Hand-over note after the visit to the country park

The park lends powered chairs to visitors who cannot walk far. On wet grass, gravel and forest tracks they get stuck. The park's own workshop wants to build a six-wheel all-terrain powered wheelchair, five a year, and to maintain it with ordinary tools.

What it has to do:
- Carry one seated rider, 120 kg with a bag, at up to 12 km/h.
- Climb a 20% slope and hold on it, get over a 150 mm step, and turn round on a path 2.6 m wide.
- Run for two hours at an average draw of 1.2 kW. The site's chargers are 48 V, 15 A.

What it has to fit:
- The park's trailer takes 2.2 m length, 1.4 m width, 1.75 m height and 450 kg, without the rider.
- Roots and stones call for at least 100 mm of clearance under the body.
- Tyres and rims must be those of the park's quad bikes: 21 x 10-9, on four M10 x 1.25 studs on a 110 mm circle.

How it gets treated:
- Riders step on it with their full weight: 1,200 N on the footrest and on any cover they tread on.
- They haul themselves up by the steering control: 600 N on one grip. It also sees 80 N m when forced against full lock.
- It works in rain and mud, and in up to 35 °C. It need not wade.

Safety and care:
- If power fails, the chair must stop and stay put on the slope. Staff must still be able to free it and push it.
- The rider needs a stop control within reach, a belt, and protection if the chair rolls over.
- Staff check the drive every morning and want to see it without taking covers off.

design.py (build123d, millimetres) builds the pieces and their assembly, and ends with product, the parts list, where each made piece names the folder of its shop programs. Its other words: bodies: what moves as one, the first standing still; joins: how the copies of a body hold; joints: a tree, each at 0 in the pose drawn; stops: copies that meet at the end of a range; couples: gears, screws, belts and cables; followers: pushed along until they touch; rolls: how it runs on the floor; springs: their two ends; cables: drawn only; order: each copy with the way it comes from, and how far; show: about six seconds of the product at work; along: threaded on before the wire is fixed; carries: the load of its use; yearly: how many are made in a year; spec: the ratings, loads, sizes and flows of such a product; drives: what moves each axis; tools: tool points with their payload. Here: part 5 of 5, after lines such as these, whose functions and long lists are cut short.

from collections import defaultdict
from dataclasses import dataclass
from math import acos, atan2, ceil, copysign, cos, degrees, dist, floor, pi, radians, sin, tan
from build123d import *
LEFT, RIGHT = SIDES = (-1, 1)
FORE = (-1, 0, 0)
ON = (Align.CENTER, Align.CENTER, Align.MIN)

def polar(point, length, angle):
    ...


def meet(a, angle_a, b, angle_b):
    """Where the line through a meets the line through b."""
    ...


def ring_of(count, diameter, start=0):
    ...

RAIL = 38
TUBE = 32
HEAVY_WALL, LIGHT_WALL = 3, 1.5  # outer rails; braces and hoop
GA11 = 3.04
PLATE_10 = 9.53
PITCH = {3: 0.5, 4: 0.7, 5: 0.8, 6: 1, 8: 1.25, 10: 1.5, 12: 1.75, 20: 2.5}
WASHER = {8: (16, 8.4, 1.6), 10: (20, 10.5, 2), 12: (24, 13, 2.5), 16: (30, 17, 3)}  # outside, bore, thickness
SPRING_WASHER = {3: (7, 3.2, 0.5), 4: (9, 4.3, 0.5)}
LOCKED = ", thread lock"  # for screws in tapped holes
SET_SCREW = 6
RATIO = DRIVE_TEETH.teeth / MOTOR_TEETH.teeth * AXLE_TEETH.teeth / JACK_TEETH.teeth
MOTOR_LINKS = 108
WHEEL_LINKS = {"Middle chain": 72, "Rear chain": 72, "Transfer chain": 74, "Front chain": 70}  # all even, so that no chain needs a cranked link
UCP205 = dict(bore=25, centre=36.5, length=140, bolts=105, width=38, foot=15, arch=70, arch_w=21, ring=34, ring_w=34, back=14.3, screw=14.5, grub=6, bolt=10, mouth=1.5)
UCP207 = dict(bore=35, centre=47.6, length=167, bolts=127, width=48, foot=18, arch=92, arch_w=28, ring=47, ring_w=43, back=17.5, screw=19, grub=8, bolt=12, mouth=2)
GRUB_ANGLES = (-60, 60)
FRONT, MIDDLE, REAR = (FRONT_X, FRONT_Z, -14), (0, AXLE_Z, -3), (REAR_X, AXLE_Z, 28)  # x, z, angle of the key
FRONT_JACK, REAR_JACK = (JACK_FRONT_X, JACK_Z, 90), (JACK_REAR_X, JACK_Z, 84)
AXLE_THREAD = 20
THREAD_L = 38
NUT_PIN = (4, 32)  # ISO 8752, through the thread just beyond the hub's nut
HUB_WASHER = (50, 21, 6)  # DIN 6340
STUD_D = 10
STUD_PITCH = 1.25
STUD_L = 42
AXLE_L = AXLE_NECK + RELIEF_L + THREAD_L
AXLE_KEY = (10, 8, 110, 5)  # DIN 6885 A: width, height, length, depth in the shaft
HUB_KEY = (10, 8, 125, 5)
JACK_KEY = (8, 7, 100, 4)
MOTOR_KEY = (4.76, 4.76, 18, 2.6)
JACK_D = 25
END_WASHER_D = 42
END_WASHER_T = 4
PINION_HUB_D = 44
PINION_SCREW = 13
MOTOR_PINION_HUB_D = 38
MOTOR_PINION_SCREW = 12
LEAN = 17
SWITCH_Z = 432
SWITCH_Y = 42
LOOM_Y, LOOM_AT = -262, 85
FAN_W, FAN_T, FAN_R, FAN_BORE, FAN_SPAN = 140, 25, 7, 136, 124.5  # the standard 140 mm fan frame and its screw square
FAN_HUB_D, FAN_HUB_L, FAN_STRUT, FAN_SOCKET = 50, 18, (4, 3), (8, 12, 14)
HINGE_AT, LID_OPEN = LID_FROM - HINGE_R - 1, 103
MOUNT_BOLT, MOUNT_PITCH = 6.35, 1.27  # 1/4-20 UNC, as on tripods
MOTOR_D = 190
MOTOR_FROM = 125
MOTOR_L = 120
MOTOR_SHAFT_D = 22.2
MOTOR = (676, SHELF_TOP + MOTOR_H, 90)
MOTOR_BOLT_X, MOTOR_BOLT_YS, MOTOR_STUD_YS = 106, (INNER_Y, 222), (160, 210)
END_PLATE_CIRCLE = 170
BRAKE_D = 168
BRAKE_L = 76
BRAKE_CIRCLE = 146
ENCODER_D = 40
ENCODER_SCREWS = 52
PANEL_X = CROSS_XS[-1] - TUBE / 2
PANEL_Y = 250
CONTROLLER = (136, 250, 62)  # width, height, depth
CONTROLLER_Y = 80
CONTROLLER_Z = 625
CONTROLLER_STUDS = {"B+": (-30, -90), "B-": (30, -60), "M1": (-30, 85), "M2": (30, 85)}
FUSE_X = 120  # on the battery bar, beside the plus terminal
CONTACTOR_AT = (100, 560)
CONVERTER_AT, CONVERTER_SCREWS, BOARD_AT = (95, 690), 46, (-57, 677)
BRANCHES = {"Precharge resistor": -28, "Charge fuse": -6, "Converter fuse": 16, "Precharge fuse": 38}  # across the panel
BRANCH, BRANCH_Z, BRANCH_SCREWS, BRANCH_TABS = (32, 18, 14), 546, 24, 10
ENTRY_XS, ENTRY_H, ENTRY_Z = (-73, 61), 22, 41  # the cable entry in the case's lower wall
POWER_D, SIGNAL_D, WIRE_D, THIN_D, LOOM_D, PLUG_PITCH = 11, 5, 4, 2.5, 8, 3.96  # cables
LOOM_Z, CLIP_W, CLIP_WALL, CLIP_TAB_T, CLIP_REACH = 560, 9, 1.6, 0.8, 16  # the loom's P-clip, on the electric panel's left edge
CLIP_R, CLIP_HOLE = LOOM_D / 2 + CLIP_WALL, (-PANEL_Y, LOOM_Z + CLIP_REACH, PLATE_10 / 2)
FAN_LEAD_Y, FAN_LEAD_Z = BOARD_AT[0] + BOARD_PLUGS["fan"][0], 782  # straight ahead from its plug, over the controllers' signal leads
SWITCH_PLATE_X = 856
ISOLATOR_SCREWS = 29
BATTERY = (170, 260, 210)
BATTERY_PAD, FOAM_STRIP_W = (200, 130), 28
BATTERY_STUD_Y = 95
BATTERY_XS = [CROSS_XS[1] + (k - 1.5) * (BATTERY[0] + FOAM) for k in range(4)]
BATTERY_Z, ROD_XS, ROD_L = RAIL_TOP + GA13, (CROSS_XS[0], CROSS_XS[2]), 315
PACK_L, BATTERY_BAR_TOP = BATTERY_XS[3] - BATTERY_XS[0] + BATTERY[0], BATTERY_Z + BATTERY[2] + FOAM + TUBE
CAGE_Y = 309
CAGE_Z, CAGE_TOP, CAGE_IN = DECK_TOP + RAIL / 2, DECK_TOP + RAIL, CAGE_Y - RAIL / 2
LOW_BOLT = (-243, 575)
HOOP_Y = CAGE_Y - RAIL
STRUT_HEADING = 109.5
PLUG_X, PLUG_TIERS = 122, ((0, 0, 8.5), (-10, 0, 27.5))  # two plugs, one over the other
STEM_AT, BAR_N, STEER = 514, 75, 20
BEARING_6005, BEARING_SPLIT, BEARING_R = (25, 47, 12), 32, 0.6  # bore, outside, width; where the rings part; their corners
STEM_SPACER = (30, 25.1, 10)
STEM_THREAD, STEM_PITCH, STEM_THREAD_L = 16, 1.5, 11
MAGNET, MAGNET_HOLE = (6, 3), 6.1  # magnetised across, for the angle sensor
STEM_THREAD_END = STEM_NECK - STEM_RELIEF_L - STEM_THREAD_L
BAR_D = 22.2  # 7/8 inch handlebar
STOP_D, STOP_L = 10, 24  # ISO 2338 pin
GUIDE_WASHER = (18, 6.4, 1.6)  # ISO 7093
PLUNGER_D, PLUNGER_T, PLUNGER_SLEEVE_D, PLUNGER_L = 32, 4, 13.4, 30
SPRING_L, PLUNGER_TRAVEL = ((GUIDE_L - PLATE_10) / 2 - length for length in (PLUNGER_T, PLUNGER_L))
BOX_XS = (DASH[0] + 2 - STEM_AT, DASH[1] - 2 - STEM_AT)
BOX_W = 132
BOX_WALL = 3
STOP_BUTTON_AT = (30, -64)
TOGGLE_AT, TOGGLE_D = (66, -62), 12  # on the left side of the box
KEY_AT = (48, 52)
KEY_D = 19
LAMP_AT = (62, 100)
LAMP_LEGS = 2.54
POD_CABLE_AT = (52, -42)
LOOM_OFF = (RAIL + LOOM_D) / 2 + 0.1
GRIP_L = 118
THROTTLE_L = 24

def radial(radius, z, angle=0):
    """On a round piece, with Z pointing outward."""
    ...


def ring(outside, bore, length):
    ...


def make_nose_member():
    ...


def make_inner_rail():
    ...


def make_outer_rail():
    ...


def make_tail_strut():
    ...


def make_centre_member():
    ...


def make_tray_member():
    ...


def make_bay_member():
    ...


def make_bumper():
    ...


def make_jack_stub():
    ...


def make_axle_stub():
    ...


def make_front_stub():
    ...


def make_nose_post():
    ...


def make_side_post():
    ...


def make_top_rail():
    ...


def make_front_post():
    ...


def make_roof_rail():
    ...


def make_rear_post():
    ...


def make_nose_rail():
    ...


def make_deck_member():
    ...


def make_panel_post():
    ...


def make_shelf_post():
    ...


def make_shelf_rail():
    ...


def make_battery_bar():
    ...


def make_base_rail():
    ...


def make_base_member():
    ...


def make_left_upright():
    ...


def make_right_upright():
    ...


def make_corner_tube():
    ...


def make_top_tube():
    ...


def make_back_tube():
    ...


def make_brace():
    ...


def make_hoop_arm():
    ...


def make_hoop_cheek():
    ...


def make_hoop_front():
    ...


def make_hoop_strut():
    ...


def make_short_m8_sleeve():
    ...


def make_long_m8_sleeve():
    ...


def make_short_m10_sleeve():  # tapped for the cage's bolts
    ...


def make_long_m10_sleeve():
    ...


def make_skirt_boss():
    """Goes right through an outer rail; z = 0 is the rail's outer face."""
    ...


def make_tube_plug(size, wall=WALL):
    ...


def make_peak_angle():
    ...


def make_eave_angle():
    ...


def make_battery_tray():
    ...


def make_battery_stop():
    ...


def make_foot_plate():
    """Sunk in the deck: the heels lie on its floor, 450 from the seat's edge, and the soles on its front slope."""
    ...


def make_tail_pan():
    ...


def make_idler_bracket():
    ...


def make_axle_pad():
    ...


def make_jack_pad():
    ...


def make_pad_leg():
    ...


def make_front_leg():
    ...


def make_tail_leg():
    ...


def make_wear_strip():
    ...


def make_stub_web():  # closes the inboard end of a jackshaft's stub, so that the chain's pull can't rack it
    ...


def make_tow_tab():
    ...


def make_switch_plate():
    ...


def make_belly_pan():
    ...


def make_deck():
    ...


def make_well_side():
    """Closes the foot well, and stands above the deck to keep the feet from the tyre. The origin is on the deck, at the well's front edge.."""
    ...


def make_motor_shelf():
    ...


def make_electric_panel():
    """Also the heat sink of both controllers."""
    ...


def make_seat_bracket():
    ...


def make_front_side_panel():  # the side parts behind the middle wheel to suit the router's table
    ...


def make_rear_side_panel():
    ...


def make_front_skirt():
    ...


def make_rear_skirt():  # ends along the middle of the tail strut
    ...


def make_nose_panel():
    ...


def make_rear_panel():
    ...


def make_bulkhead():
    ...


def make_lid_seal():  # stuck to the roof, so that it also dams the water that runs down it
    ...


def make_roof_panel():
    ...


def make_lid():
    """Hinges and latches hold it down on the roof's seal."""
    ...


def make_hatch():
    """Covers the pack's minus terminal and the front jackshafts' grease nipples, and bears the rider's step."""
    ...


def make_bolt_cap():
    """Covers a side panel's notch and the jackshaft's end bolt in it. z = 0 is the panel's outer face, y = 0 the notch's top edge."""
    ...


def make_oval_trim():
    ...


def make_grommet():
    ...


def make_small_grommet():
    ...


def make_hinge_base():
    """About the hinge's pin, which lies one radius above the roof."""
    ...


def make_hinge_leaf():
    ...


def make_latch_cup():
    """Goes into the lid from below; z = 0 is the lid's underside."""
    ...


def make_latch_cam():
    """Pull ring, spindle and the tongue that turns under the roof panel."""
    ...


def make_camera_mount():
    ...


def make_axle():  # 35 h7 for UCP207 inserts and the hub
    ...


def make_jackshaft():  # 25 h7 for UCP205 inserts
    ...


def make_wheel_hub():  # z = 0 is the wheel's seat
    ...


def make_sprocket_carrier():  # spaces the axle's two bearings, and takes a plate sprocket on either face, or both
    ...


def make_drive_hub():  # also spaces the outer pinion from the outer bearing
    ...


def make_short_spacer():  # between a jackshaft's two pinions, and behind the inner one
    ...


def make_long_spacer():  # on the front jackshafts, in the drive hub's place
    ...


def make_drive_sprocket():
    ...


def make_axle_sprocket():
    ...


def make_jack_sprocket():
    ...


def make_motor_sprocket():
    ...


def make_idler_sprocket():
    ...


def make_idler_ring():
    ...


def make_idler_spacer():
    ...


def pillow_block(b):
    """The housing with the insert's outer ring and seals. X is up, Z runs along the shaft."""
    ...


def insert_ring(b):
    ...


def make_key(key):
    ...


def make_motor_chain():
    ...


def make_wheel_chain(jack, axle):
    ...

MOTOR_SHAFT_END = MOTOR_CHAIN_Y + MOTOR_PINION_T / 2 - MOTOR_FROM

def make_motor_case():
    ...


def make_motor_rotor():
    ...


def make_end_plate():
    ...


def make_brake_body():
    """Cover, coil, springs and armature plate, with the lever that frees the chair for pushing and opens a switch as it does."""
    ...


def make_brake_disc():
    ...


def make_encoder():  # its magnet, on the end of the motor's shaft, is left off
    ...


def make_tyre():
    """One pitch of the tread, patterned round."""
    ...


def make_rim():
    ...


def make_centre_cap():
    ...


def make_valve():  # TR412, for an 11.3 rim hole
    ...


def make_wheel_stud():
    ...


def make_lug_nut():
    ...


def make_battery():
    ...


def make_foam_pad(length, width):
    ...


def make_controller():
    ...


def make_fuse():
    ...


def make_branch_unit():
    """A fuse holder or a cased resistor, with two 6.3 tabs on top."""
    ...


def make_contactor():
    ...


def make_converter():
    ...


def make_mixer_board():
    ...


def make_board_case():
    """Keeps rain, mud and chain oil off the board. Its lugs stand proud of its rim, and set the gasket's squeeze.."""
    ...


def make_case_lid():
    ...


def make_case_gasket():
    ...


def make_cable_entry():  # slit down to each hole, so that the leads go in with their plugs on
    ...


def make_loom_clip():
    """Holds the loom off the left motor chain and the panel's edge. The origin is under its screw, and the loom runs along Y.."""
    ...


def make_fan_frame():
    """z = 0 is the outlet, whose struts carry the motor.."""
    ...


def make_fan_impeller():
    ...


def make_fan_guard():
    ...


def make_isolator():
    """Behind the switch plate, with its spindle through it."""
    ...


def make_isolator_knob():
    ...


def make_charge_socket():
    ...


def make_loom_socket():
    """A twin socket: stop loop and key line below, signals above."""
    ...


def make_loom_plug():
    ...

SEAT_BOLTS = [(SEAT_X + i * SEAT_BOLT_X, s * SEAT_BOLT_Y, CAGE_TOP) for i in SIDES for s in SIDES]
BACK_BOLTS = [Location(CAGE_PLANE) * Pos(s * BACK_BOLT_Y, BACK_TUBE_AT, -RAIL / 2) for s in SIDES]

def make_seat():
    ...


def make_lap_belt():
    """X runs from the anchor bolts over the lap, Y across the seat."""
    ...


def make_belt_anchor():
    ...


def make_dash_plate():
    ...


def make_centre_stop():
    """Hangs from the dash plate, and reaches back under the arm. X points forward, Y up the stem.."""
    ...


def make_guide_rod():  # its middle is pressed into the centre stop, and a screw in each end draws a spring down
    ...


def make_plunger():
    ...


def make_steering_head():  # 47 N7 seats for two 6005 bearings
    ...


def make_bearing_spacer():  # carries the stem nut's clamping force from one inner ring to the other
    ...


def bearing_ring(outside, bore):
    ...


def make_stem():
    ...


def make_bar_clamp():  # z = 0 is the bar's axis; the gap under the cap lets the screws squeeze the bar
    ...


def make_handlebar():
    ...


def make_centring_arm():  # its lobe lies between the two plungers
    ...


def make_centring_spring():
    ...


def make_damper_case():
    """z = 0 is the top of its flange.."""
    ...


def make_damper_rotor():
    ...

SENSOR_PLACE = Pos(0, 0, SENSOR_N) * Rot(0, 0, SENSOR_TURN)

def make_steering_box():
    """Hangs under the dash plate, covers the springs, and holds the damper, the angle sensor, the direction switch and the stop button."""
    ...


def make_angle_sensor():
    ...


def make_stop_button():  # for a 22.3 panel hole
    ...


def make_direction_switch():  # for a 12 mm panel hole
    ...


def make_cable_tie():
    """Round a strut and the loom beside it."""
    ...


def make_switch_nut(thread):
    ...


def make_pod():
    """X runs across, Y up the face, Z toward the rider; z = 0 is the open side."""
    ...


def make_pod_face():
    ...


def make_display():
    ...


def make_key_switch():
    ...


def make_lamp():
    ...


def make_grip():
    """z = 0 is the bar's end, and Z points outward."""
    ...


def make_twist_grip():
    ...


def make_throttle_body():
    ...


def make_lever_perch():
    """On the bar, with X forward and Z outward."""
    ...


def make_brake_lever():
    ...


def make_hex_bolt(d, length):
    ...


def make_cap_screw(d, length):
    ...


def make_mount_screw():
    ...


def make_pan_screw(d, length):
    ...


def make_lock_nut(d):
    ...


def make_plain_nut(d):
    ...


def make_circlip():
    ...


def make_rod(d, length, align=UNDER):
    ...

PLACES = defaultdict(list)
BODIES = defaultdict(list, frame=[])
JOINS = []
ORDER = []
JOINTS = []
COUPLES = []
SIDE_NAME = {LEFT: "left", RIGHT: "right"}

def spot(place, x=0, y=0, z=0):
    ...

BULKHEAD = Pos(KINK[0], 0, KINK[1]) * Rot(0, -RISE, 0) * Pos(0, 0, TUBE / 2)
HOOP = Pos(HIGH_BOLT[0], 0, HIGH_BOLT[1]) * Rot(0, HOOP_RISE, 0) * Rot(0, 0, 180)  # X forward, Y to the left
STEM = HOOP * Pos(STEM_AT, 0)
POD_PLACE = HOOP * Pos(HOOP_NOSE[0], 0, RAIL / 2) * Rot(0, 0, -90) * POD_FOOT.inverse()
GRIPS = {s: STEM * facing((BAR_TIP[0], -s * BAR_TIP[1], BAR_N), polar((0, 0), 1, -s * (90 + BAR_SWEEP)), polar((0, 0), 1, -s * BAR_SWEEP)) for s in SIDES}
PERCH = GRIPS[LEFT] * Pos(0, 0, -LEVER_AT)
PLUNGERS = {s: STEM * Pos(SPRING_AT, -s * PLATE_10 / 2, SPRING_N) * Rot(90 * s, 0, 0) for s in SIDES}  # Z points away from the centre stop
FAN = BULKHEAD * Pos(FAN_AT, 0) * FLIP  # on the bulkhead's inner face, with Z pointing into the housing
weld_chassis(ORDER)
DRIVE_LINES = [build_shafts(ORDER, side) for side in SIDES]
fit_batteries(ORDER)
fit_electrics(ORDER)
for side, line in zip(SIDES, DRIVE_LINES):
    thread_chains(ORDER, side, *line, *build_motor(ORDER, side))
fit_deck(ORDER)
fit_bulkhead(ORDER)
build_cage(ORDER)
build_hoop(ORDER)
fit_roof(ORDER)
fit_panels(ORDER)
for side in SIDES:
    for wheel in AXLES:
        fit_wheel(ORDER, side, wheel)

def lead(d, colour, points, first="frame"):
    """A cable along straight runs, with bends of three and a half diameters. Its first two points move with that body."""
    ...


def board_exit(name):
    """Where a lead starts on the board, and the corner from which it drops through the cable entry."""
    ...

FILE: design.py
def power_cables():
    lug_z, stud_x, y = BATTERY_Z + BATTERY[2] + 12, PANEL_X - PLATE_10 - CONTROLLER[2] - 10, BATTERY_STUD_Y
    studs = {(s, name): (stud_x, s * CONTROLLER_Y - dy, CONTROLLER_Z + dz) for s in SIDES for name, (dy, dz) in CONTROLLER_STUDS.items()}
    near = lambda point, dx=0, dy=0, dz=0: (point[0] + dx, point[1] + dy, point[2] + dz)
    level = lambda point, z: (point[0], point[1], z)
    fuse_in, fuse_out = ((FUSE_X + s * 31, s * 4, BATTERY_BAR_TOP + 26) for s in SIDES)
    switch_in, switch_out = ((SWITCH_PLATE_X - 96, SWITCH_Y + s * 20, SWITCH_Z) for s in SIDES)
    relay_in, relay_out = ((PANEL_X + 22, CONTACTOR_AT[0] + s * 18, CONTACTOR_AT[1] - 58) for s in SIDES)
    plus, minus, feed = studs[RIGHT, "B+"], studs[LEFT, "B-"], (PANEL_X + 14, CONVERTER_AT[0] - 20, CONVERTER_AT[1] - 43)
    socket = (SWITCH_PLATE_X + GA11 - 34, -SWITCH_Y, SWITCH_Z)
    cables = [lead(POWER_D, "black", [(a + 3, s * y, lug_z), (b - 3, s * y, lug_z)]) for a, b, s in zip(BATTERY_XS, BATTERY_XS[1:], (1, -1, 1))]
    cables += [lead(POWER_D, "red", [(BATTERY_XS[3], 3 - y, lug_z + 3), near(fuse_in, dy=-36), fuse_in]),
               lead(POWER_D, "red", [fuse_out, near(fuse_out, 12, 56, -4), (230, 60, SWITCH_Z - 4), (300, 60, SWITCH_Z - 4), (380, *switch_in[1:]), switch_in]),
               lead(POWER_D, "red", [switch_out, near(switch_out, -110), level(relay_in, SWITCH_Z), relay_in]),
               lead(POWER_D, "red", [relay_out, level(relay_out, SWITCH_Z), level(plus, SWITCH_Z), near(plus, dz=-4)]),
               lead(POWER_D, "black", [(BATTERY_XS[0], 3 - y, lug_z), (BATTERY_XS[0], -45, lug_z), (320, -45, lug_z), level(minus, 470), near(minus, dz=-4)])]
    cables += [lead(POWER_D, colour, [near(studs[RIGHT, pole], dy=-4), near(studs[LEFT, pole], dy=4)]) for pole, colour in (("B+", "red"), ("B-", "black"))]
    for s in SIDES:
        for pole, motor_y in zip(("M2", "M1")[::s], MOTOR_STUD_YS):
            start, end = near(studs[s, pole], dz=4), (MOTOR[0] - 4, s * motor_y, MOTOR[1] + MOTOR_D / 2 + 14)
            cables.append(lead(POWER_D, "black", [start, level(start, 788), (PANEL_X + 45, start[1], 788), near(end, -50), end]))
    back, x = near(studs[RIGHT, "B-"], -6), PANEL_X + BRANCH[2] + 4
    (resistor_low, resistor_high), (charge_low, charge_high), (supply_low, supply_high), (bus_low, bus_high) = (
        [(x, y, BRANCH_Z + s * (BRANCH_TABS + 3.2)) for s in SIDES] for y in BRANCHES.values())

    def key_line(core, z, *points):
        """Out of the board's case, and across at that height."""
        lane = board_exit(core)
        return lead(THIN_D, "red", [*lane, level(lane[-1], z), *points])

    out = PANEL_X + ENTRY_Z
    onto = lambda tab: [(out, tab[1], tab[2] - 3), near(tab, 4, 0, -3)]
    inhibit = board_exit("charger")
    return cables + [
        lead(WIRE_D, "red", [near(relay_in, -4, -4, 10), level(supply_low, relay_in[2] + 10), supply_low]),
        lead(WIRE_D, "red", [near(relay_in, -4, -4, 4), level(charge_low, relay_in[2] + 4), charge_low]),
        lead(WIRE_D, "red", [near(relay_out, 4, 0, 6), near(relay_out, 26, 0, 6), near(bus_low, 30, 24, -24), near(bus_low, 30, 0, 3), near(bus_low, 4, 0, 3)]),
        key_line("precharge", resistor_high[2] - 3, *onto(resistor_high)),
        key_line("pack", 582, (x + 6, -90, 582), level(supply_high, 582), supply_high),
        key_line("bus", 586, (x + 6, -86, 586), level(bus_high, 586), bus_high),
        key_line("keyed", 590, (x + 6, -82, 590), (x + 6, 48, 590), (feed[0], 48, 625), near(feed, 0, -4, -22), near(feed, dy=-4)),
        lead(THIN_D, "red", [near(resistor_low, 4, 0, 3), near(resistor_low, 16, 0, 3), near(bus_high, 16, 0, -3), near(bus_high, 4, 0, -3)]),
        lead(WIRE_D, "black", [near(feed, dy=4), near(feed, 0, 4, -32), near(feed, 46, -20, -32), near(feed, 46, -20, -150), near(feed, 10, -20, -160),
                               near(feed, -20, -20, -172), level(near(back, -22), 475), near(back, -22), back]),
        lead(WIRE_D, "red", [near(charge_high, 4, 0, -3), near(charge_high, 50, 0, -3), (640, -10, 490), near(socket, -130, 8), near(socket, dy=8)]),
        lead(WIRE_D, "black", [near(socket, dy=-8), near(socket, -120, -8), (600, -80, 415), (390, -80, 440), near(minus, -30), near(minus, -6)]),
        lead(THIN_D, "black", [*inhibit, level(inhibit[-1], 575), (575, inhibit[-1][1], 545), (630, -25, 490), near(socket, -130, 0, 10), near(socket, dz=10)])]


def signal_cables():
    def from_board(name, height, *points):
        """Down out of the case, round a drip loop, and up to that height."""
        start, (x, y, z) = board_exit(name)
        return lead(SIGNAL_D, "black", [start, (x, y, z), (x, y, 580), (x + 36, y, 580), (x + 36, y, height), *points])

    x, z = MOTOR[:2]
    outlet, coil = (PANEL_X + 14, CONVERTER_AT[0] - 20, CONVERTER_AT[1] + 43), (PANEL_X + 30, CONTACTOR_AT[0], CONTACTOR_AT[1] + 49)
    cables = [from_board("supply", 765, (*outlet[:2], 765), outlet), from_board("contactor", 636, (PANEL_X + ENTRY_Z + 36, 50, 636), (*coil[:2], 636), coil)]
    for s, lane in zip(SIDES, (0, 14)):
        socket = (PANEL_X - PLATE_10 - 30, s * CONTROLLER_Y, CONTROLLER_Z + CONTROLLER[1] / 2 - 8)
        brake_y, encoder_y = s * (MOTOR_FROM - 40), s * (MOTOR_FROM - BRAKE_L - 10)
        cables += [from_board(f"{SIDE_NAME[s]} controller", 772, (*socket[:2], 772), socket),
                   from_board(f"{SIDE_NAME[s]} brake", z + 135, (x, brake_y, z + 135), (x, brake_y, z + BRAKE_D / 2 + 10)),
                   from_board(f"{SIDE_NAME[s]} encoder", z + 100 + lane, (x, encoder_y, z + 100 + lane), (x, encoder_y, z + ENCODER_D / 2 + 8))]
    fan = spot(FAN, (FAN_W + FAN_SOCKET[0]) / 2, -FAN_LEAD_Y, FAN_T)
    cables.append(from_board("fan", FAN_LEAD_Z, (meet(fan[::2], -LEAN, (0, FAN_LEAD_Z), 0)[0], FAN_LEAD_Y, FAN_LEAD_Z), fan))
    gland, loom, clipped = BULKHEAD * Pos(LOOM_AT, LOOM_Y), board_exit("pod"), (-PANEL_Y - CLIP_R, LOOM_Z)
    (low_x, plug_z), (high_x, high_z) = ((PLUG_X + x, CAGE_TOP + z) for x, _, z in PLUG_TIERS)
    pod = lambda *point: spot(POD_PLACE, *point)
    beside_strut = [polar(polar(LOW_BOLT, run, STRUT_HEADING), LOOM_OFF, STRUT_HEADING - 90) for run in (-40, 250)]
    port_y, port_z = POD_CABLE_AT
    sleeve = [(low_x - 70, -CAGE_Y, plug_z), (-10, -HOOP_Y, plug_z + 1), *[(px, -HOOP_Y, pz) for px, pz in beside_strut],  # both plugs' leads run in it
              spot(HOOP, 330, HOOP_Y - 28, -14), spot(HOOP, 440, HOOP_Y - 28, 30), spot(HOOP, 560, HOOP_Y - 60, 34),
              pod(-135, port_y, port_z - 3), pod(-20, port_y, port_z - 3), pod(-20, 112, port_z - 3), pod(-20, 112, -15)]
    cables += [lead(LOOM_D, "black", [*loom, (*loom[-1][:2], LOOM_Z), (loom[-1][0], *clipped), (440, *clipped), spot(gland, z=-45), spot(gland, z=45), (212, LOOM_Y, 548),
                                      (low_x + 56, -CAGE_Y, plug_z + 4), (low_x + 32, -CAGE_Y, plug_z + 4)]),
               lead(SIGNAL_D, "white", [(212, LOOM_Y - 3, 551), (high_x + 60, -CAGE_Y, high_z + 4), (high_x + 32, -CAGE_Y, high_z)]),
               lead(SIGNAL_D, "white", [(high_x - 22, -CAGE_Y, high_z), (high_x - 34, -CAGE_Y, high_z), *sleeve]),
               lead(LOOM_D, "black", [(low_x - 22, -CAGE_Y, plug_z), *sleeve]),
               lead(WIRE_D, "black", [spot(PERCH, 18, 0, -9), spot(PERCH, 18, 0, -34), spot(STEM, 45, 150, 125), pod(-125, port_y, port_z + 5),
                                      pod(-5, port_y, port_z + 5), pod(-5, 90, port_z + 5), pod(-5, 90, -15)], "handlebar"),
               lead(WIRE_D, "black", [spot(GRIPS[RIGHT], 19, 0, -GRIP_L - THROTTLE_L), spot(GRIPS[RIGHT], 19, 0, -GRIP_L - THROTTLE_L - 25),
                                      spot(STEM, 45, -150, 125), pod(125, port_y + 4, port_z),
                                      pod(8, port_y + 4, port_z), pod(8, 90, port_z), pod(8, 90, -15)], "handlebar")]
    for s, colour in zip(SIDES, ("black", "red")):
        leg_y = LAMP_AT[1] + s * LAMP_LEGS / 2
        cables.append(lead(1.5, colour, [pod(LAMP_AT[0], leg_y, -5), pod(LAMP_AT[0], leg_y, -25), pod(30, leg_y, -25), pod(30, leg_y, -15)]))
    cables.append(lead(THIN_D, "red", [pod(KEY_AT[0], KEY_AT[1] + 7.5, -26), pod(KEY_AT[0], 75, -26), pod(30, 86, -26), pod(30, 86, -15)]))
    box_y, box_n = STOP_BUTTON_AT
    outside = lambda lane: [spot(STEM, BOX_XS[0] - 22 - lane, -box_y + lane, box_n), spot(STEM, BOX_XS[0] - 22 - lane, -115 - lane, box_n),
                            spot(STEM, 10, -115 - lane, 20), pod(115 + lane, port_y - 3, port_z + lane)]
    toggle = (TOGGLE_AT[0], BOX_W / 2 - BOX_WALL - 20, TOGGLE_AT[1])
    cables.append(lead(THIN_D, "black", [spot(STEM, *toggle), spot(STEM, toggle[0], -42, box_n), spot(STEM, -12, -42, box_n), spot(STEM, -28, -box_y, box_n + 4),
                                      spot(STEM, BOX_XS[0] - 22, -box_y, box_n + 4), spot(STEM, BOX_XS[0] - 22, -110, box_n + 4), spot(STEM, 6, -110, 22),
                                      pod(110, port_y + 3, port_z + 5), pod(15, port_y + 3, port_z + 5), pod(15, 110, port_z + 5), pod(15, 110, -15)]))
    sensor, button = STEM * SENSOR_PLACE, (BOX_XS[0] + 18, box_y - 9, box_n)
    return cables + [lead(WIRE_D, "black", [spot(sensor, 0, -19, 6), spot(sensor, 0, -28, 6), spot(STEM, -32, -box_y - 3, box_n),
                                            *outside(-3), pod(22, port_y - 3, port_z - 3), pod(22, 100, port_z - 3), pod(22, 100, -15)]),
                     lead(WIRE_D, "red", [spot(STEM, *button), spot(STEM, button[0], 3 - box_y, box_n), *outside(3),
                                          pod(-12, port_y - 3, port_z + 3), pod(-12, 100, port_z + 3), pod(-12, 100, -15)])]


# ================================================================ Assembly
def copies(piece, shape):
    return [place * shape for place in PLACES[piece]]


if __name__ == "__main__":
    assembly = Compound(children=[
        *copies("Nose member", make_nose_member()),  # Nose member
        *copies("Outer rail", make_outer_rail()),  # Outer rail
        *copies("Skirt boss", make_skirt_boss()),  # Skirt boss
        *copies("Inner rail", make_inner_rail()),  # Inner rail
        *copies("Centre member", make_centre_member()),  # Centre member
        *copies("Tray member", make_tray_member()),  # Tray member
        *copies("Long M8 sleeve", make_long_m8_sleeve()),  # Long M8 sleeve
        *copies("Bay member", make_bay_member()),  # Bay member
        *copies("Tail strut", make_tail_strut()),  # Tail strut
        *copies("Bumper", make_bumper()),  # Bumper
        *copies("Tow tab", make_tow_tab()),  # Tow tab
        *copies("Front stub", make_front_stub()),  # Front stub
        *copies("Axle pad", make_axle_pad()),  # Axle pad
        *copies("Axle stub", make_axle_stub()),  # Axle stub
        *copies("Front leg", make_front_leg()),  # Front leg
        *copies("Pad leg", make_pad_leg()),  # Pad leg
        *copies("Tail leg", make_tail_leg()),  # Tail leg
        *copies("Jack stub", make_jack_stub()),  # Jack stub
        *copies("Stub web", make_stub_web()),  # Stub web
        *copies("Jack pad", make_jack_pad()),  # Jack pad
        *copies("Panel post", make_panel_post()),  # Panel post
        *copies("Short M8 sleeve", make_short_m8_sleeve()),  # Short M8 sleeve
        *copies("Shelf post", make_shelf_post()),  # Shelf post
        *copies("Shelf rail", make_shelf_rail()),  # Shelf rail
        *copies("Switch plate", make_switch_plate()),  # Switch plate
        *copies("Nose post", make_nose_post()),  # Nose post
        *copies("Side post", make_side_post()),  # Side post
        *copies("Top rail", make_top_rail()),  # Top rail
        *copies("Nose rail", make_nose_rail()),  # Nose rail
        *copies("Deck member", make_deck_member()),  # Deck member
        *copies("Short M10 sleeve", make_short_m10_sleeve()),  # Short M10 sleeve
        *copies("Front post", make_front_post()),  # Front post
        *copies("Rear post", make_rear_post()),  # Rear post
        *copies("Roof rail", make_roof_rail()),  # Roof rail
        *copies("Peak angle", make_peak_angle()),  # Peak angle
        *copies("Eave angle", make_eave_angle()),  # Eave angle
        *copies("Tube plug 38x2", make_tube_plug(RAIL)),  # Tube plug 38x2
        *copies("Tube plug 38x1.5", make_tube_plug(RAIL, LIGHT_WALL)),  # Tube plug 38x1.5
        *copies("Tube plug 32x2", make_tube_plug(TUBE)),  # Tube plug 32x2
        *copies("Wear strip", make_wear_strip()),  # Wear strip
        *copies("Axle", make_axle()),  # Axle
        *copies("Axle key", make_key(AXLE_KEY)),  # Axle key
        *copies("Sprocket carrier", make_sprocket_carrier()),  # Sprocket carrier
        *copies("Set screw M6, thread lock", make_rod(6, 6)),  # Set screw M6, thread lock
        *copies("Set screw M8, thread lock", make_rod(8, 8)),  # Set screw M8, thread lock
        *copies("Axle sprocket", make_axle_sprocket()),  # Axle sprocket
        *copies("Sprocket screw, thread lock", make_cap_screw(8, 20)),  # Sprocket screw, thread lock
        *copies("Axle pillow block", pillow_block(UCP207)),  # Axle pillow block
        *copies("Axle bearing ring", insert_ring(UCP207)),  # Axle bearing ring
        *copies("Axle circlip", make_circlip()),  # Axle circlip
        *copies("Bearing bolt M12", make_hex_bolt(12, 50)),  # Bearing bolt M12
        *copies("Lock nut M12", make_lock_nut(12)),  # Lock nut M12
        *copies("Jackshaft", make_jackshaft()),  # Jackshaft
        *copies("Jackshaft key", make_key(JACK_KEY)),  # Jackshaft key
        *copies("Jack sprocket", make_jack_sprocket()),  # Jack sprocket
        *copies("Short spacer", make_short_spacer()),  # Short spacer
        *copies("Long spacer", make_long_spacer()),  # Long spacer
        *copies("Jackshaft pillow block", pillow_block(UCP205)),  # Jackshaft pillow block
        *copies("Jackshaft bearing ring", insert_ring(UCP205)),  # Jackshaft bearing ring
        *copies("End washer", ring(END_WASHER_D, 10.5, END_WASHER_T)),  # End washer
        *copies("End bolt, thread lock", make_hex_bolt(10, 25)),  # End bolt, thread lock
        *copies("Bearing bolt M10", make_hex_bolt(10, 40)),  # Bearing bolt M10
        *copies("Lock nut M10", make_lock_nut(10)),  # Lock nut M10
        *copies("Drive hub", make_drive_hub()),  # Drive hub
        *copies("Drive sprocket", make_drive_sprocket()),  # Drive sprocket
        *copies("Belly pan", make_belly_pan()),  # Belly pan
        *copies("Tail pan", make_tail_pan()),  # Tail pan
        *copies("Panel screw", make_pan_screw(4.8, 16)),  # Panel screw
        *copies("Battery tray", make_battery_tray()),  # Battery tray
        *copies("Battery", make_battery()),  # Battery
        *copies("Battery pad", make_foam_pad(*BATTERY_PAD)),  # Battery pad
        *copies("Foam strip", make_foam_pad(PACK_L, FOAM_STRIP_W)),  # Foam strip
        *copies("Washer M8", ring(*WASHER[8])),  # Washer M8
        *copies("Battery stop", make_battery_stop()),  # Battery stop
        *copies("Cap screw M8x60", make_cap_screw(8, 60)),  # Cap screw M8x60
        *copies("Lock nut M8", make_lock_nut(8)),  # Lock nut M8
        *copies("Nut M8", make_plain_nut(8)),  # Nut M8
        *copies("Battery bar", make_battery_bar()),  # Battery bar
        *copies("Battery rod", make_rod(8, ROD_L)),  # Battery rod
        *copies("Isolator", make_isolator()),  # Isolator
        *copies("Charge socket", make_charge_socket()),  # Charge socket
        *copies("Cap screw M5x12, thread lock", make_cap_screw(5, 12)),  # Cap screw M5x12, thread lock
        *copies("Nut M5", make_plain_nut(5)),  # Nut M5
        *copies("Isolator knob", make_isolator_knob()),  # Isolator knob
        *copies("Motor shelf", make_motor_shelf()),  # Motor shelf
        *copies("Cap screw M8x55", make_cap_screw(8, 55)),  # Cap screw M8x55
        *copies("Electric panel", make_electric_panel()),  # Electric panel
        *copies("Controller", make_controller()),  # Controller
        *copies("Fuse", make_fuse()),  # Fuse
        *copies("Contactor", make_contactor()),  # Contactor
        *copies("Converter", make_converter()),  # Converter
        *copies("Charge fuse", make_branch_unit()),  # Charge fuse
        *copies("Converter fuse", make_branch_unit()),  # Converter fuse
        *copies("Precharge resistor", make_branch_unit()),  # Precharge resistor
        *copies("Precharge fuse", make_branch_unit()),  # Precharge fuse
        *copies("Board case", make_board_case()),  # Board case
        *copies("Mixer board", make_mixer_board()),  # Mixer board
        *copies("Spring washer M3", ring(*SPRING_WASHER[3])),  # Spring washer M3
        *copies("Cap screw M3x16", make_cap_screw(3, 16)),  # Cap screw M3x16
        *copies("Cable entry", make_cable_entry()),  # Cable entry
        *copies("Case gasket", make_case_gasket()),  # Case gasket
        *copies("Case lid", make_case_lid()),  # Case lid
        *copies("Loom clip", make_loom_clip()),  # Loom clip
        *copies("Motor case", make_motor_case()),  # Motor case
        *copies("Motor rotor", make_motor_rotor()),  # Motor rotor
        *copies("End plate", make_end_plate()),  # End plate
        *copies("Cap screw M8x20, thread lock", make_cap_screw(8, 20)),  # Cap screw M8x20, thread lock
        *copies("Motor key", make_key(MOTOR_KEY)),  # Motor key
        *copies("Motor sprocket", make_motor_sprocket()),  # Motor sprocket
        *copies("Motor washer", ring(30, 10.5, 2.5)),  # Motor washer
        *copies("Brake body", make_brake_body()),  # Brake body
        *copies("Brake disc", make_brake_disc()),  # Brake disc
        *copies("Cap screw M6x80, thread lock", make_cap_screw(6, 80)),  # Cap screw M6x80, thread lock
        *copies("Encoder", make_encoder()),  # Encoder
        *copies("Cap screw M4x10, thread lock", make_cap_screw(4, 10)),  # Cap screw M4x10, thread lock
        *copies("Idler bracket", make_idler_bracket()),  # Idler bracket
        *copies("Cap screw M8x35", make_cap_screw(8, 35)),  # Cap screw M8x35
        *copies("Idler spacer", make_idler_spacer()),  # Idler spacer
        *copies("Idler ring", make_idler_ring()),  # Idler ring
        *copies("Idler sprocket", make_idler_sprocket()),  # Idler sprocket
        *copies("Idler bolt", make_hex_bolt(12, 60)),  # Idler bolt
        *copies("Middle chain", make_wheel_chain(REAR_JACK, MIDDLE)),  # Middle chain
        *copies("Rear chain", make_wheel_chain(REAR_JACK, REAR)),  # Rear chain
        *copies("Transfer chain", make_wheel_chain(FRONT_JACK, MIDDLE)),  # Transfer chain
        *copies("Front chain", make_wheel_chain(FRONT_JACK, FRONT)),  # Front chain
        *copies("Motor chain", make_motor_chain()),  # Motor chain
        *copies("Deck", make_deck()),  # Deck
        *copies("Foot plate", make_foot_plate()),  # Foot plate
        *copies("Well side", make_well_side()),  # Well side
        *copies("Nose panel", make_nose_panel()),  # Nose panel
        *copies("Bulkhead", make_bulkhead()),  # Bulkhead
        *copies("Fan frame", make_fan_frame()),  # Fan frame
        *copies("Fan impeller", make_fan_impeller()),  # Fan impeller
        *copies("Fan guard", make_fan_guard()),  # Fan guard
        *copies("Cap screw M4x40", make_cap_screw(4, 40)),  # Cap screw M4x40
        *copies("Lock nut M4", make_lock_nut(4)),  # Lock nut M4
        *copies("Grommet", make_grommet()),  # Grommet
        *copies("Base rail", make_base_rail()),  # Base rail
        *copies("Base member", make_base_member()),  # Base member
        *copies("Long M10 sleeve", make_long_m10_sleeve()),  # Long M10 sleeve
        *copies("Seat bracket", make_seat_bracket()),  # Seat bracket
        *copies("Left upright", make_left_upright()),  # Left upright
        *copies("Right upright", make_right_upright()),  # Right upright
        *copies("Back tube", make_back_tube()),  # Back tube
        *copies("Corner tube", make_corner_tube()),  # Corner tube
        *copies("Top tube", make_top_tube()),  # Top tube
        *copies("Brace", make_brace()),  # Brace
        *copies("Seat", make_seat()),  # Seat
        *copies("Cap screw M8x55, thread lock", make_cap_screw(8, 55)),  # Cap screw M8x55, thread lock
        *copies("Belt anchor", make_belt_anchor()),  # Belt anchor
        *copies("Belt bolt", make_hex_bolt(10, 55)),  # Belt bolt
        *copies("Lap belt", make_lap_belt()),  # Lap belt
        *copies("Loom socket", make_loom_socket()),  # Loom socket
        *copies("Loom plug", make_loom_plug()),  # Loom plug
        *copies("Frame bolt", make_hex_bolt(10, 90)),  # Frame bolt
        *copies("Cage bolt, thread lock", make_hex_bolt(10, 60)),  # Cage bolt, thread lock
        *copies("Hatch", make_hatch()),  # Hatch
        *copies("Hatch screw", make_pan_screw(4.8, 19)),  # Hatch screw
        *copies("Hoop front", make_hoop_front()),  # Hoop front
        *copies("Hoop cheek", make_hoop_cheek()),  # Hoop cheek
        *copies("Hoop arm", make_hoop_arm()),  # Hoop arm
        *copies("Hoop strut", make_hoop_strut()),  # Hoop strut
        *copies("Dash plate", make_dash_plate()),  # Dash plate
        *copies("Centre stop", make_centre_stop()),  # Centre stop
        *copies("Stop pin", make_rod(STOP_D, STOP_L, ON)),  # Stop pin
        *copies("Pod", make_pod()),  # Pod
        *copies("Pod face", make_pod_face()),  # Pod face
        *copies("Display", make_display()),  # Display
        *copies("Cap screw M3x12", make_cap_screw(3, 12)),  # Cap screw M3x12
        *copies("Lock nut M3", make_lock_nut(3)),  # Lock nut M3
        *copies("Key switch", make_key_switch()),  # Key switch
        *copies("Key switch nut", make_switch_nut(KEY_D)),  # Key switch nut
        *copies("Lamp", make_lamp()),  # Lamp
        *copies("Small screw", make_pan_screw(3.5, 9.5)),  # Small screw
        *copies("Steering head", make_steering_head()),  # Steering head
        *copies("Steering bearing outer", bearing_ring(BEARING_6005[1], BEARING_SPLIT + 0.2)),  # Steering bearing outer
        *copies("Steering bearing inner", bearing_ring(BEARING_SPLIT, BEARING_6005[0])),  # Steering bearing inner
        *copies("Bearing spacer", make_bearing_spacer()),  # Bearing spacer
        *copies("Stem", make_stem()),  # Stem
        *copies("Stem spacer", ring(*STEM_SPACER)),  # Stem spacer
        *copies("Centring arm", make_centring_arm()),  # Centring arm
        *copies("Cap screw M6x20, thread lock", make_cap_screw(6, 20)),  # Cap screw M6x20, thread lock
        *copies("Sensor magnet", make_rod(*MAGNET, ON)),  # Sensor magnet
        *copies("Washer M16", ring(*WASHER[STEM_THREAD])),  # Washer M16
        *copies("Stem nut, thread lock", make_plain_nut(STEM_THREAD)),  # Stem nut, thread lock
        *copies("Guide rod", make_guide_rod()),  # Guide rod
        *copies("Plunger", make_plunger()),  # Plunger
        *copies("Guide washer", ring(*GUIDE_WASHER)),  # Guide washer
        *copies("Damper case", make_damper_case()),  # Damper case
        *copies("Damper rotor", make_damper_rotor()),  # Damper rotor
        *copies("Centring spring", make_centring_spring()),  # Centring spring
        *copies("Steering box", make_steering_box()),  # Steering box
        *copies("Stop button", make_stop_button()),  # Stop button
        *copies("Stop button nut", make_switch_nut(22)),  # Stop button nut
        *copies("Direction switch", make_direction_switch()),  # Direction switch
        *copies("Direction switch nut", make_switch_nut(TOGGLE_D)),  # Direction switch nut
        *copies("Small grommet", make_small_grommet()),  # Small grommet
        *copies("Cable tie", make_cable_tie()),  # Cable tie
        *copies("Angle sensor", make_angle_sensor()),  # Angle sensor
        *copies("Spring washer M4", ring(*SPRING_WASHER[4])),  # Spring washer M4
        *copies("Cap screw M4x16", make_cap_screw(4, 16)),  # Cap screw M4x16
        *copies("Handlebar", make_handlebar()),  # Handlebar
        *copies("Bar clamp", make_bar_clamp()),  # Bar clamp
        *copies("Cap screw M6x35, thread lock", make_cap_screw(6, 35)),  # Cap screw M6x35, thread lock
        *copies("Lever perch", make_lever_perch()),  # Lever perch
        *copies("Brake lever", make_brake_lever()),  # Brake lever
        *copies("Grip", make_grip()),  # Grip

        *copies("Throttle body", make_throttle_body()),  # Throttle body
        *copies("Twist grip", make_twist_grip()),  # Twist grip
        *copies("Washer M10", ring(*WASHER[10])),  # Washer M10
        *copies("Washer M12", ring(*WASHER[12])),  # Washer M12
        *copies("Lid", make_lid()),  # Lid
        *copies("Hinge base", make_hinge_base()),  # Hinge base
        *copies("Hinge leaf", make_hinge_leaf()),  # Hinge leaf
        *copies("Roof panel", make_roof_panel()),  # Roof panel
        *copies("Lid seal", make_lid_seal()),  # Lid seal
        *copies("Latch cup", make_latch_cup()),  # Latch cup
        *copies("Latch cam", make_latch_cam()),  # Latch cam
        *copies("Camera mount", make_camera_mount()),  # Camera mount
        *copies("Mount screw", make_mount_screw()),  # Mount screw
        *copies("Rear panel", make_rear_panel()),  # Rear panel
        *copies("Oval trim", make_oval_trim()),  # Oval trim
        *copies("Front side panel", make_front_side_panel()),  # Front side panel
        *copies("Bolt cap", make_bolt_cap()),  # Bolt cap
        *copies("Rear side panel", make_rear_side_panel()),  # Rear side panel
        *copies("Front skirt", make_front_skirt()),  # Front skirt
        *copies("Rear skirt", make_rear_skirt()),  # Rear skirt
        *copies("Hub key", make_key(HUB_KEY)),  # Hub key
        *copies("Wheel hub", make_wheel_hub()),  # Wheel hub
        *copies("Wheel stud", make_wheel_stud()),  # Wheel stud
        *copies("Hub washer", ring(*HUB_WASHER)),  # Hub washer
        *copies("Lock nut M20", make_lock_nut(20)),  # Lock nut M20
        *copies("Nut pin", make_rod(*NUT_PIN)),  # Nut pin
        *copies("Rim", make_rim()),  # Rim
        *copies("Valve", make_valve()),  # Valve
        *copies("Tyre", make_tyre()),  # Tyre
        *copies("Centre cap", make_centre_cap()),  # Centre cap
        *copies("Lug nut", make_lug_nut()),  # Lug nut
    ])


# ================================================================ Product
def made(names, material, finish, **more):
    return {name: {"folder": name.lower().replace(" ", "_"), "material": material, "finish": finish, **more} for name in names.split(", ")}


def unit(names, what, material, finish, *grams, **more):
    return {name: {"bought": what, "material": material, "finish": finish, "grams": weight, **more} for name, weight in zip(names.split(", "), grams)}


def thread(d, a, b, male=False, pitch=None):
    return {"male": male, "d": d, "pitch": pitch or PITCH[d], "from": list(a), "to": list(b)}


def radial_thread(inside, outside, z, angle=0):
    return [thread(SET_SCREW, spot(radial(outside, z, angle)), spot(radial(inside, z, angle)))]


def grub_threads(b):
    return [thread(b["grub"], spot(radial(b["ring"] / 2, b["screw"], angle)), spot(radial(b["bore"] / 2, b["screw"], angle))) for angle in GRUB_ANGLES]


# Buttons, key, toggle, buckle, camera ball and the brakes' release levers move inside their bought units, and are drawn fixed
BLACK, SMOKED = "black paint", "black clear plastic"
PIECES = {
    **made("Nose member, Outer rail, Inner rail, Tail strut, Centre member, Tray member, Nose rail, Bay member, Bumper, Jack stub, Axle stub, Front stub, "
           "Nose post, Side post, Top rail, Front post, Roof rail, Rear post, Deck member, Panel post, Shelf post, Shelf rail, Battery bar, Base rail, "
           "Base member, Left upright, Right upright, Corner tube, Top tube, Back tube, Brace, Hoop arm, Hoop cheek, Hoop front, Hoop strut, "
           "Seat bracket, Axle pad, Jack pad, Pad leg, Front leg, Tail leg, Dash plate, Centre stop, Handlebar", "structural steel S355", BLACK),
    **made("Stub web, Peak angle, Eave angle, Idler bracket, Tow tab, Switch plate, "
           "Short M8 sleeve, Long M8 sleeve, Short M10 sleeve, Long M10 sleeve, Skirt boss", "mild steel S235", BLACK),
    **made("Belly pan, Tail pan, Deck, Foot plate, Well side, Battery tray, Battery stop", "aluminium 5052-H32", BLACK),
    **made("Motor shelf, Steering head, Bar clamp", "aluminium 6061-T6", "black anodised aluminium"),
    **made("Electric panel, End plate, Idler spacer, Bearing spacer, Short spacer, Long spacer", "aluminium 6061-T6", "aluminium"),
    **made("Wheel hub, Sprocket carrier, Drive hub, Stem", "aluminium 7075-T6", "aluminium"),
    **made("Drive sprocket, Axle sprocket", "aluminium 7075-T6", "grey anodised aluminium"),
    **made("Axle", "alloy steel 42CrMo4", "blackened steel"),
    **made("Jackshaft", "steel C45", "blackened steel"),
    **made("Centring arm", "mild steel S235", "zinc steel"),
    **made("Centring spring", "stainless steel 304", "stainless steel"),
    **made("Guide rod", "stainless steel 303", "stainless steel"),
    **made("Plunger", "acetal (POM)", "white plastic"),
    **made("Front side panel, Rear side panel, Front skirt, Rear skirt, Nose panel, Rear panel, Bulkhead, Roof panel", "PC", SMOKED),
    **made("Lid, Hatch, Wear strip", "HDPE", "black plastic"),
    **made("Pod, Steering box, Pod face, Board case, Case lid, Bolt cap", "ASA", "black plastic"),
    **made("Mixer board", "FR4", "green plastic"),
    **unit("Tyre", "ATV tyre 21 x 10-9, knobby, tubeless", "rubber NR", "black rubber", 5900),
    **unit("Rim", "ATV alloy wheel 9 x 8, 4 x 110", "aluminium A356", "polished aluminium", 2900),
    **unit("Centre cap", "push-through centre cap 73 mm", "ABS", "chrome", 60),
    **unit("Valve", "snap-in tyre valve TR412", "rubber EPDM", "black rubber", 8),
    **unit("Wheel stud", "wheel bolt M10x1.25 x 42, 10.9, thread lock", "bolt steel 23MnB4", "zinc steel", 36,
           threads=[thread(STUD_D, (0, 0, 0), (0, 0, -STUD_L), True, STUD_PITCH)]),
    **unit("Lug nut", "flanged acorn lug nut M10x1.25", "bolt steel 23MnB4", "chrome", 25, threads=[thread(STUD_D, (0, 0, 0), (0, 0, 19), pitch=STUD_PITCH)]),
    **unit("Axle pillow block", "pillow block ball bearing UCP207, sealed, ductile housing", "ductile iron", "dark grey paint", 1250),
    **unit("Axle bearing ring", "pillow block ball bearing UCP207, sealed, ductile housing", "bearing steel 100Cr6", "steel", 250,
           threads=grub_threads(UCP207)),
    **unit("Jackshaft pillow block", "pillow block ball bearing UCP205, sealed", "cast iron", "dark grey paint", 640),
    **unit("Jackshaft bearing ring", "pillow block ball bearing UCP205, sealed", "bearing steel 100Cr6", "steel", 110,
           threads=grub_threads(UCP205)),
    **unit("Jack sprocket", "finished-bore sprocket ANSI 50, 12 teeth, bore 25, hardened", "steel C45", "blackened steel", 270,
           threads=radial_thread(JACK_D / 2, PINION_HUB_D / 2, -PINION_SCREW, 180)),
    **unit("Motor sprocket", "finished-bore sprocket ANSI 40, 13 teeth, bore 7/8 inch, hardened", "steel C45", "blackened steel", 170,
           threads=radial_thread(MOTOR_SHAFT_D / 2, MOTOR_PINION_HUB_D / 2, -MOTOR_PINION_SCREW, 180)),
    **unit("Idler ring, Idler sprocket", "ball bearing idler sprocket ANSI 40, 17 teeth, bore 12", "steel C45", "blackened steel", 40, 190),
    **unit("Motor chain", f"roller chain ANSI 40, {MOTOR_LINKS} links with the connecting link", "steel C45", "blackened steel", 870),
    **{name: unit(name, f"roller chain ANSI 50, {links} links with the connecting link", "steel C45", "blackened steel", 16 * links)[name]
       for name, links in WHEEL_LINKS.items()},
    **unit("Axle key", "parallel key DIN 6885 A 10x8x110, cold drawn", "steel C45", "steel", 68),
    **unit("Hub key", "parallel key DIN 6885 A 10x8x125, cold drawn", "steel C45", "steel", 77),
    **unit("Axle circlip", "circlip DIN 471 35x1.5", "spring steel", "blackened steel", 4, flexible=True),
    **unit("Nut pin", "spring pin ISO 8752 4x32", "spring steel", "zinc steel", 2),
    **unit("Jackshaft key", "parallel key DIN 6885 A 8x7x100", "steel C45", "steel", 43),
    **unit("Motor key", "parallel key 3/16 inch x 18", "steel C45", "steel", 3),
    **unit("End washer", "shaft end washer 10.5 x 42 x 4", "mild steel S235", "zinc steel", 41),
    **unit("Hub washer", "hardened washer DIN 6340 M20", "steel C45", "zinc steel", 76),
    **unit("Motor washer", "wide washer ISO 7093 M10", "mild steel S235", "zinc steel", 12),
    **unit("Motor case", "permanent-magnet DC motor 48 V 3 kW, 1900 rpm, 15 N m rated, 40 N m peak, on feet, suppressed", "mild steel S235", "#1f3f86 paint", 10500,
           threads=[thread(8, (x, y, MOTOR_L), (x, y, MOTOR_L - 16)) for x, y in ring_of(4, END_PLATE_CIRCLE)]
           + [thread(6, (x, y, 0), (x, y, 14)) for x, y in ring_of(3, BRAKE_CIRCLE, 60)]),
    **unit("Motor rotor", "permanent-magnet DC motor 48 V 3 kW, 1900 rpm, 15 N m rated, 40 N m peak, on feet, suppressed", "steel C45", "steel", 4500,
           threads=[thread(10, (0, 0, MOTOR_SHAFT_END), (0, 0, MOTOR_SHAFT_END - 24))]),
    **unit("Brake body", "spring-applied brake 32 N m, 12 V 25 W, enclosed, with hand release and its switch", "mild steel S235", "grey steel", 3200,
           threads=[thread(4, (0, s * ENCODER_SCREWS / 2, -BRAKE_L), (0, s * ENCODER_SCREWS / 2, 10 - BRAKE_L)) for s in SIDES]),
    **unit("Brake disc", "spring-applied brake 32 N m, 12 V 25 W, enclosed, with hand release and its switch", "aluminium 6061-T6", "aluminium", 200),
    **unit("Encoder", "on-axis Hall encoder 5 V, 64 lines, with shaft magnet", "PA6-GF30", "black plastic", 40),
    **unit("Battery", "sealed lead-acid battery 12 V 65 Ah", "ABS V0", "dark grey plastic", 20000),
    **unit("Controller", "reversing regenerative motor controller 48 V 200 A, with key input, IP65", "aluminium 6063-T6", "black anodised aluminium", 2100),
    **unit("Fuse", "ANL fuse 200 A 80 V in its holder", "PA6-GF30 V0", "black plastic", 180),
    **unit("Charge fuse", "blade fuse 20 A 58 V in a covered holder", "PA6 V0", "black plastic", 20),
    **unit("Converter fuse", "blade fuse 5 A 58 V in a covered holder", "PA6 V0", "black plastic", 20),
    **unit("Precharge fuse", "blade fuse 2 A 58 V in a covered holder", "PA6 V0", "black plastic", 20),
    **unit("Precharge resistor", "cased resistor 100 ohm 25 W", "aluminium 6063-T6", "aluminium", 20),
    **unit("Contactor", "contactor 48 V 200 A, 400 A peak, coil 12 V 10 W", "PA6-GF30 V0", "black plastic", 650),
    **unit("Converter", "DC converter 48 V to 12 V 10 A, common minus, potted", "aluminium A380", "aluminium", 300),
    **unit("Fan frame, Fan impeller", "brushless axial fan 140 x 25, 12 V 7 W, 250 m3/h, 90 Pa, ball bearings, IP55, with keyed socket", "PBT-GF30 V0", "black plastic",
           140, 80),
    **unit("Fan guard", "wire finger guard for 140 mm fans", "mild steel S235", BLACK, 32),
    **unit("Isolator", "emergency stop battery isolator switch 48 V 250 A", "PA6-GF30 V0", "black plastic", 520,
           threads=[thread(5, (0, s * ISOLATOR_SCREWS, 0), (0, s * ISOLATOR_SCREWS, -12)) for s in SIDES] + [thread(10, (0, 0, 14), (0, 0, 36), True)]),
    **unit("Isolator knob", "mushroom knob of the emergency stop isolator", "PA6", "red plastic", 40, threads=[thread(10, (0, 0, 0), (0, 0, 18))]),
    **unit("Charge socket", "keyed charge socket 48 V 15 A, flanged, with sunk contacts and an inhibit pin", "PA6 V0", "#d8d8c4 plastic", 70),
    **unit("Loom socket, Loom plug", "twin keyed latching connector, 2 x 6 ways, 9 A", "PA6 V0", "white plastic", 15, 12),
    **unit("Cable entry", "split cable entry strip 22 x 5, punched for its leads", "rubber EPDM", "black rubber", 16),
    **unit("Loom clip", "rubber-lined P-clip for 8 mm cable, 9 wide, for M4", "mild steel S235", "zinc steel", 3),
    **unit("Case gasket", "self-adhesive EPDM foam tape 4.5 x 3", "foam", "black rubber", 2),
    **unit("Lid seal", "self-adhesive hollow D seal 14 x 8.5, EPDM foam", "foam", "black rubber", 30),
    **unit("Battery pad", "self-adhesive EPDM foam sheet 9", "foam", "black rubber", 35),
    **unit("Foam strip", "self-adhesive firm EPDM foam strip 28 x 9", "foam", "black rubber", 45),
    **unit("Seat", "high-back bucket seat, double-walled, with M8 inserts", "HDPE", "black plastic", 6000,
           threads=[thread(8, p, (*p[:2], p[2] + 19)) for p in SEAT_BOLTS] + [thread(8, spot(p), spot(p, z=-19)) for p in BACK_BOLTS]),
    **unit("Lap belt", "lap belt, 48 mm webbing with buckle and sewn-in anchor plates", "fabric", "black fabric", 300),
    **unit("Belt anchor", "lap belt, 48 mm webbing with buckle and sewn-in anchor plates", "structural steel S355", "zinc steel", 65),
    **unit("Stem spacer", "spacer ring 25 x 30 x 10", "mild steel S235", "zinc steel", 17),
    **unit("Guide washer", "wide washer ISO 7093 M6", "mild steel S235", "zinc steel", 3),
    **unit("Damper case, Damper rotor", "viscous disc damper 47 mm, both ways, 2 N m at 20 rpm, for an 8 mm square", "mild steel S235", "zinc steel", 40, 10),
    **unit("Angle sensor", "contactless Hall angle sensor 5 V", "PBT-GF30", "black plastic", 15),
    **unit("Stop button", "emergency stop button 22 mm, 10 A, normally closed", "PA6 V0", "red plastic", 35, threads=[thread(22, (0, 0, 0), (0, 0, -14), True, 1)]),
    **unit("Stop button nut", "panel nut M22x1", "PA6", "black plastic", 3, threads=[thread(22, (0, 0, 0), (0, 0, 4), pitch=1)]),
    **unit("Key switch", "key switch 19 mm, 60 V DC 10 A", "zinc", "chrome", 40, threads=[thread(KEY_D, (0, 0, 0), (0, 0, -14), True, 1)]),
    **unit("Key switch nut", "panel nut M19x1", "brass C360", "nickel", 7, threads=[thread(KEY_D, (0, 0, 0), (0, 0, 4), pitch=1)]),
    **unit("Direction switch", "toggle switch 12 mm, forward and reverse, sealed", "brass C360", "chrome", 25,
           threads=[thread(TOGGLE_D, (0, 0, 0), (0, 0, 11), True, 0.75)]),
    **unit("Direction switch nut", "panel nut M12x0.75", "brass C360", "chrome", 3, threads=[thread(TOGGLE_D, (0, 0, 0), (0, 0, 4), pitch=0.75)]),
    **unit("Small grommet", "grommet 22 for 3 mm panels", "rubber EPDM", "black rubber", 2),
    **unit("Cable tie", "cable tie 4.8 x 200, weatherproof", "PA6", "black plastic", 1),
    **unit("Display", "serial LCD display 128 x 64, 5 V, with bezel and terminal strip", "ABS", "#3a78c8 plastic", 70),
    **unit("Grip", "handlebar grip 7/8 inch", "rubber EPDM", "black rubber", 60),
    **unit("Throttle body", "Hall twist throttle 5 V with return spring", "PA6-GF30", "black plastic", 60,
           threads=radial_thread(BAR_D / 2, 25, 8 - GRIP_L - THROTTLE_L, 90)),
    **unit("Twist grip", "Hall twist throttle 5 V with return spring", "PA6", "black rubber", 70),
    **unit("Lever perch", "brake lever with Hall sensor and return spring", "aluminium A380", "black paint", 60, threads=radial_thread(BAR_D / 2, BAR_D / 2 + 6, 0, 180)),
    **unit("Brake lever", "brake lever with Hall sensor and return spring", "aluminium A380", "polished aluminium", 45),
    **unit("Hinge base, Hinge leaf", "torque hinge 3 N m", "stainless steel 304", "black paint", 45, 35),
    **unit("Latch cup, Latch cam", "flush quarter-turn hatch latch with detent", "stainless steel 316", "chrome", 70, 60),
    **unit("Camera mount", "camera ball mount with 1/4-20 socket", "aluminium 6061-T6", "black anodised aluminium", 80,
           threads=[thread(MOUNT_BOLT, (0, 0, 0), (0, 0, 14), pitch=MOUNT_PITCH)]),
    **unit("Mount screw", "hexagon screw 1/4-20 x 5/8 with a nylon locking patch", "bolt steel 23MnB4", "zinc steel", 6,
           threads=[thread(MOUNT_BOLT, (0, 0, 0), (0, 0, -15.9), True, MOUNT_PITCH)]),
    **unit("Tube plug 32x2", "ribbed insert for 32 x 32 x 2 tube", "TPE", "black plastic", 5),
    **unit("Tube plug 38x2", "ribbed insert for 38 x 38 x 2 tube", "TPE", "black plastic", 7),
    **unit("Tube plug 38x1.5", "ribbed insert for 38 x 38 x 1.5 tube", "TPE", "black plastic", 7),
    **unit("Oval trim", "oval grommet 176 x 102 for 5 mm panels", "rubber EPDM", "black rubber", 35),
    **unit("Grommet", "grommet 46 for 5 mm panels", "rubber EPDM", "black rubber", 11),
    "Lamp": {"bought": "LED 5", "finish": "red plastic"},
    **{f"Steering bearing {part}": {"bought": "BEARING 6005"} for part in ("inner", "outer")},
    **{name: {"bought": f"ISO4762 {name.removesuffix(LOCKED).split()[-1]}"} for name in PLACES if name.startswith("Cap screw")},
    **{name: {"bought": f"ISO10511 {name.split()[-1]}"} for name in PLACES if name.startswith("Lock nut")},
    **{name: {"bought": what} for name, what in {
        "Panel screw": "TAPPING 4.8x16", "Hatch screw": "TAPPING 4.8x19", "Small screw": "TAPPING 3.5x9.5",
        "Set screw M6, thread lock": "ISO4026 M6x6", "Set screw M8, thread lock": "ISO4026 M8x8", "Bearing bolt M12": "ISO4017 M12x50",
        "Bearing bolt M10": "ISO4017 M10x40", "End bolt, thread lock": "ISO4017 M10x25", "Idler bolt": "ISO4017 M12x60", "Frame bolt": "ISO4017 M10x90",
        "Belt bolt": "ISO4017 M10x55", "Cage bolt, thread lock": "ISO4017 M10x60", "Washer M8": "ISO7089 M8", "Spring washer M3": "DIN137 M3",
        "Sprocket screw, thread lock": "ISO4762 M8x20", "Spring washer M4": "DIN137 M4",
        "Washer M10": "ISO7089 M10", "Washer M12": "ISO7089 M12", "Nut M5": "ISO4032 M5", "Nut M8": "ISO4032 M8", "Battery rod": f"ROD M8x{ROD_L}",
        "Washer M16": "ISO7089 M16", "Stem nut, thread lock": f"ISO4035 M{STEM_THREAD}x{STEM_PITCH}", "Sensor magnet": "MAGNET 6x3",
        "Stop pin": f"ISO2338 {STOP_D}x{STOP_L}"}.items()},
}
PIECES["Axle"]["threads"] = [thread(AXLE_THREAD, (0, 0, AXLE_L - THREAD_L), (0, 0, AXLE_L), True)]
PIECES["Short M10 sleeve"]["threads"] = [thread(10, (0, 0, TUBE), (0, 0, 0))]
PIECES["Stem"]["threads"] = [thread(STEM_THREAD, (0, 0, STEM_THREAD_END), (0, 0, STEM_THREAD_END + STEM_THREAD_L), True, STEM_PITCH)]
WHEEL_SPEED = 714  # degrees a second: 12 km/h
MOTOR_RATED, MOTOR_PEAK, CHAIN_YIELD = 15, 40, 0.94

product = {
    "name": "Six-wheel all-terrain powered wheelchair",
    "yearly": 5,
    "pieces": PIECES,
    "bodies": dict(BODIES),
    "joins": JOINS,
    "joints": JOINTS,
    "couples": COUPLES,
    "stops": [{"joint": "handlebar", "at": s * STEER, "between": ["Stop pin-1", "Steering head-1"]} for s in SIDES]
    + [{"joint": f"{SIDE_NAME[s]} plunger", "at": at, "between": [f"Plunger-{k}", other]}
       for k, s in enumerate(SIDES, 1) for at, other in ((0, "Centre stop-1"), (round(PLUNGER_TRAVEL, 2), f"Guide washer-{k}"))]
    + [{"joint": "lid", "at": LID_OPEN, "between": ["Lid-1", "Left upright-1"]}],
    "followers": [{"joint": f"{SIDE_NAME[s]} plunger", "between": [f"Plunger-{k}", "Centring arm-1"], "toward": -1} for k, s in enumerate(SIDES, 1)],
    "springs": [{"copy": f"Centring spring-{k}", "from": [f"{SIDE_NAME[s]} plunger", spot(PLUNGERS[s], z=PLUNGER_T)],
                 "to": ["frame", spot(PLUNGERS[s], z=PLUNGER_T + SPRING_L)]} for k, s in enumerate(SIDES, 1)],
    "drives": [{"joint": f"{SIDE_NAME[s]} middle wheel", "by": [f"Motor case-{k}", f"Motor rotor-{k}"], "rated": round(MOTOR_RATED * RATIO * CHAIN_YIELD),
                "peak": round(MOTOR_PEAK * RATIO * CHAIN_YIELD), "speed": WHEEL_SPEED, "brake": True} for k, s in enumerate(SIDES, 1)],
    # The front wheels are driven too, but ride 40 mm clear of level ground.
    "rolls": {"along": list(FORE), "wheels": [[body, name] for body in BODIES for name in BODIES[body] if name.startswith("Tyre") and "front" not in body]},
    "tools": [{"on": "Seat-1", "at": [20, 0, 556], "payload_kg": 120}],
    "carries": [{"on": ["Seat-1"], "newtons": 1200}],
    "cables": power_cables() + signal_cables(),
    "order": ORDER,
    "show": [{"move": {"throttle": 40, "roll": 900}, "seconds": 1.5},
             {"move": {"handlebar": STEER, "roll": 1500}, "seconds": 0.8},
             {"move": {"handlebar": -STEER, "roll": 2200}, "seconds": 1},
             {"move": {"handlebar": 0, "throttle": 0, "brake lever": 18, "roll": 2500}, "seconds": 0.8},
             {"move": {"brake lever": 0, "left latch": 90, "right latch": 90}, "seconds": 0.5},
             {"move": {"lid": 70}, "seconds": 1}],
    "spec": {"grams": 350000, "size": [1911, 1262, 1568], "volts": 48, "watts": 1200, "run_hours": 2, "use": "vehicle, outdoor",
             "loads": [{"on": "Foot plate-1", "newtons": 1200}, {"on": "Hatch-1", "newtons": 1200}, {"joint": "handlebar", "newton_metres": 80}]},
}
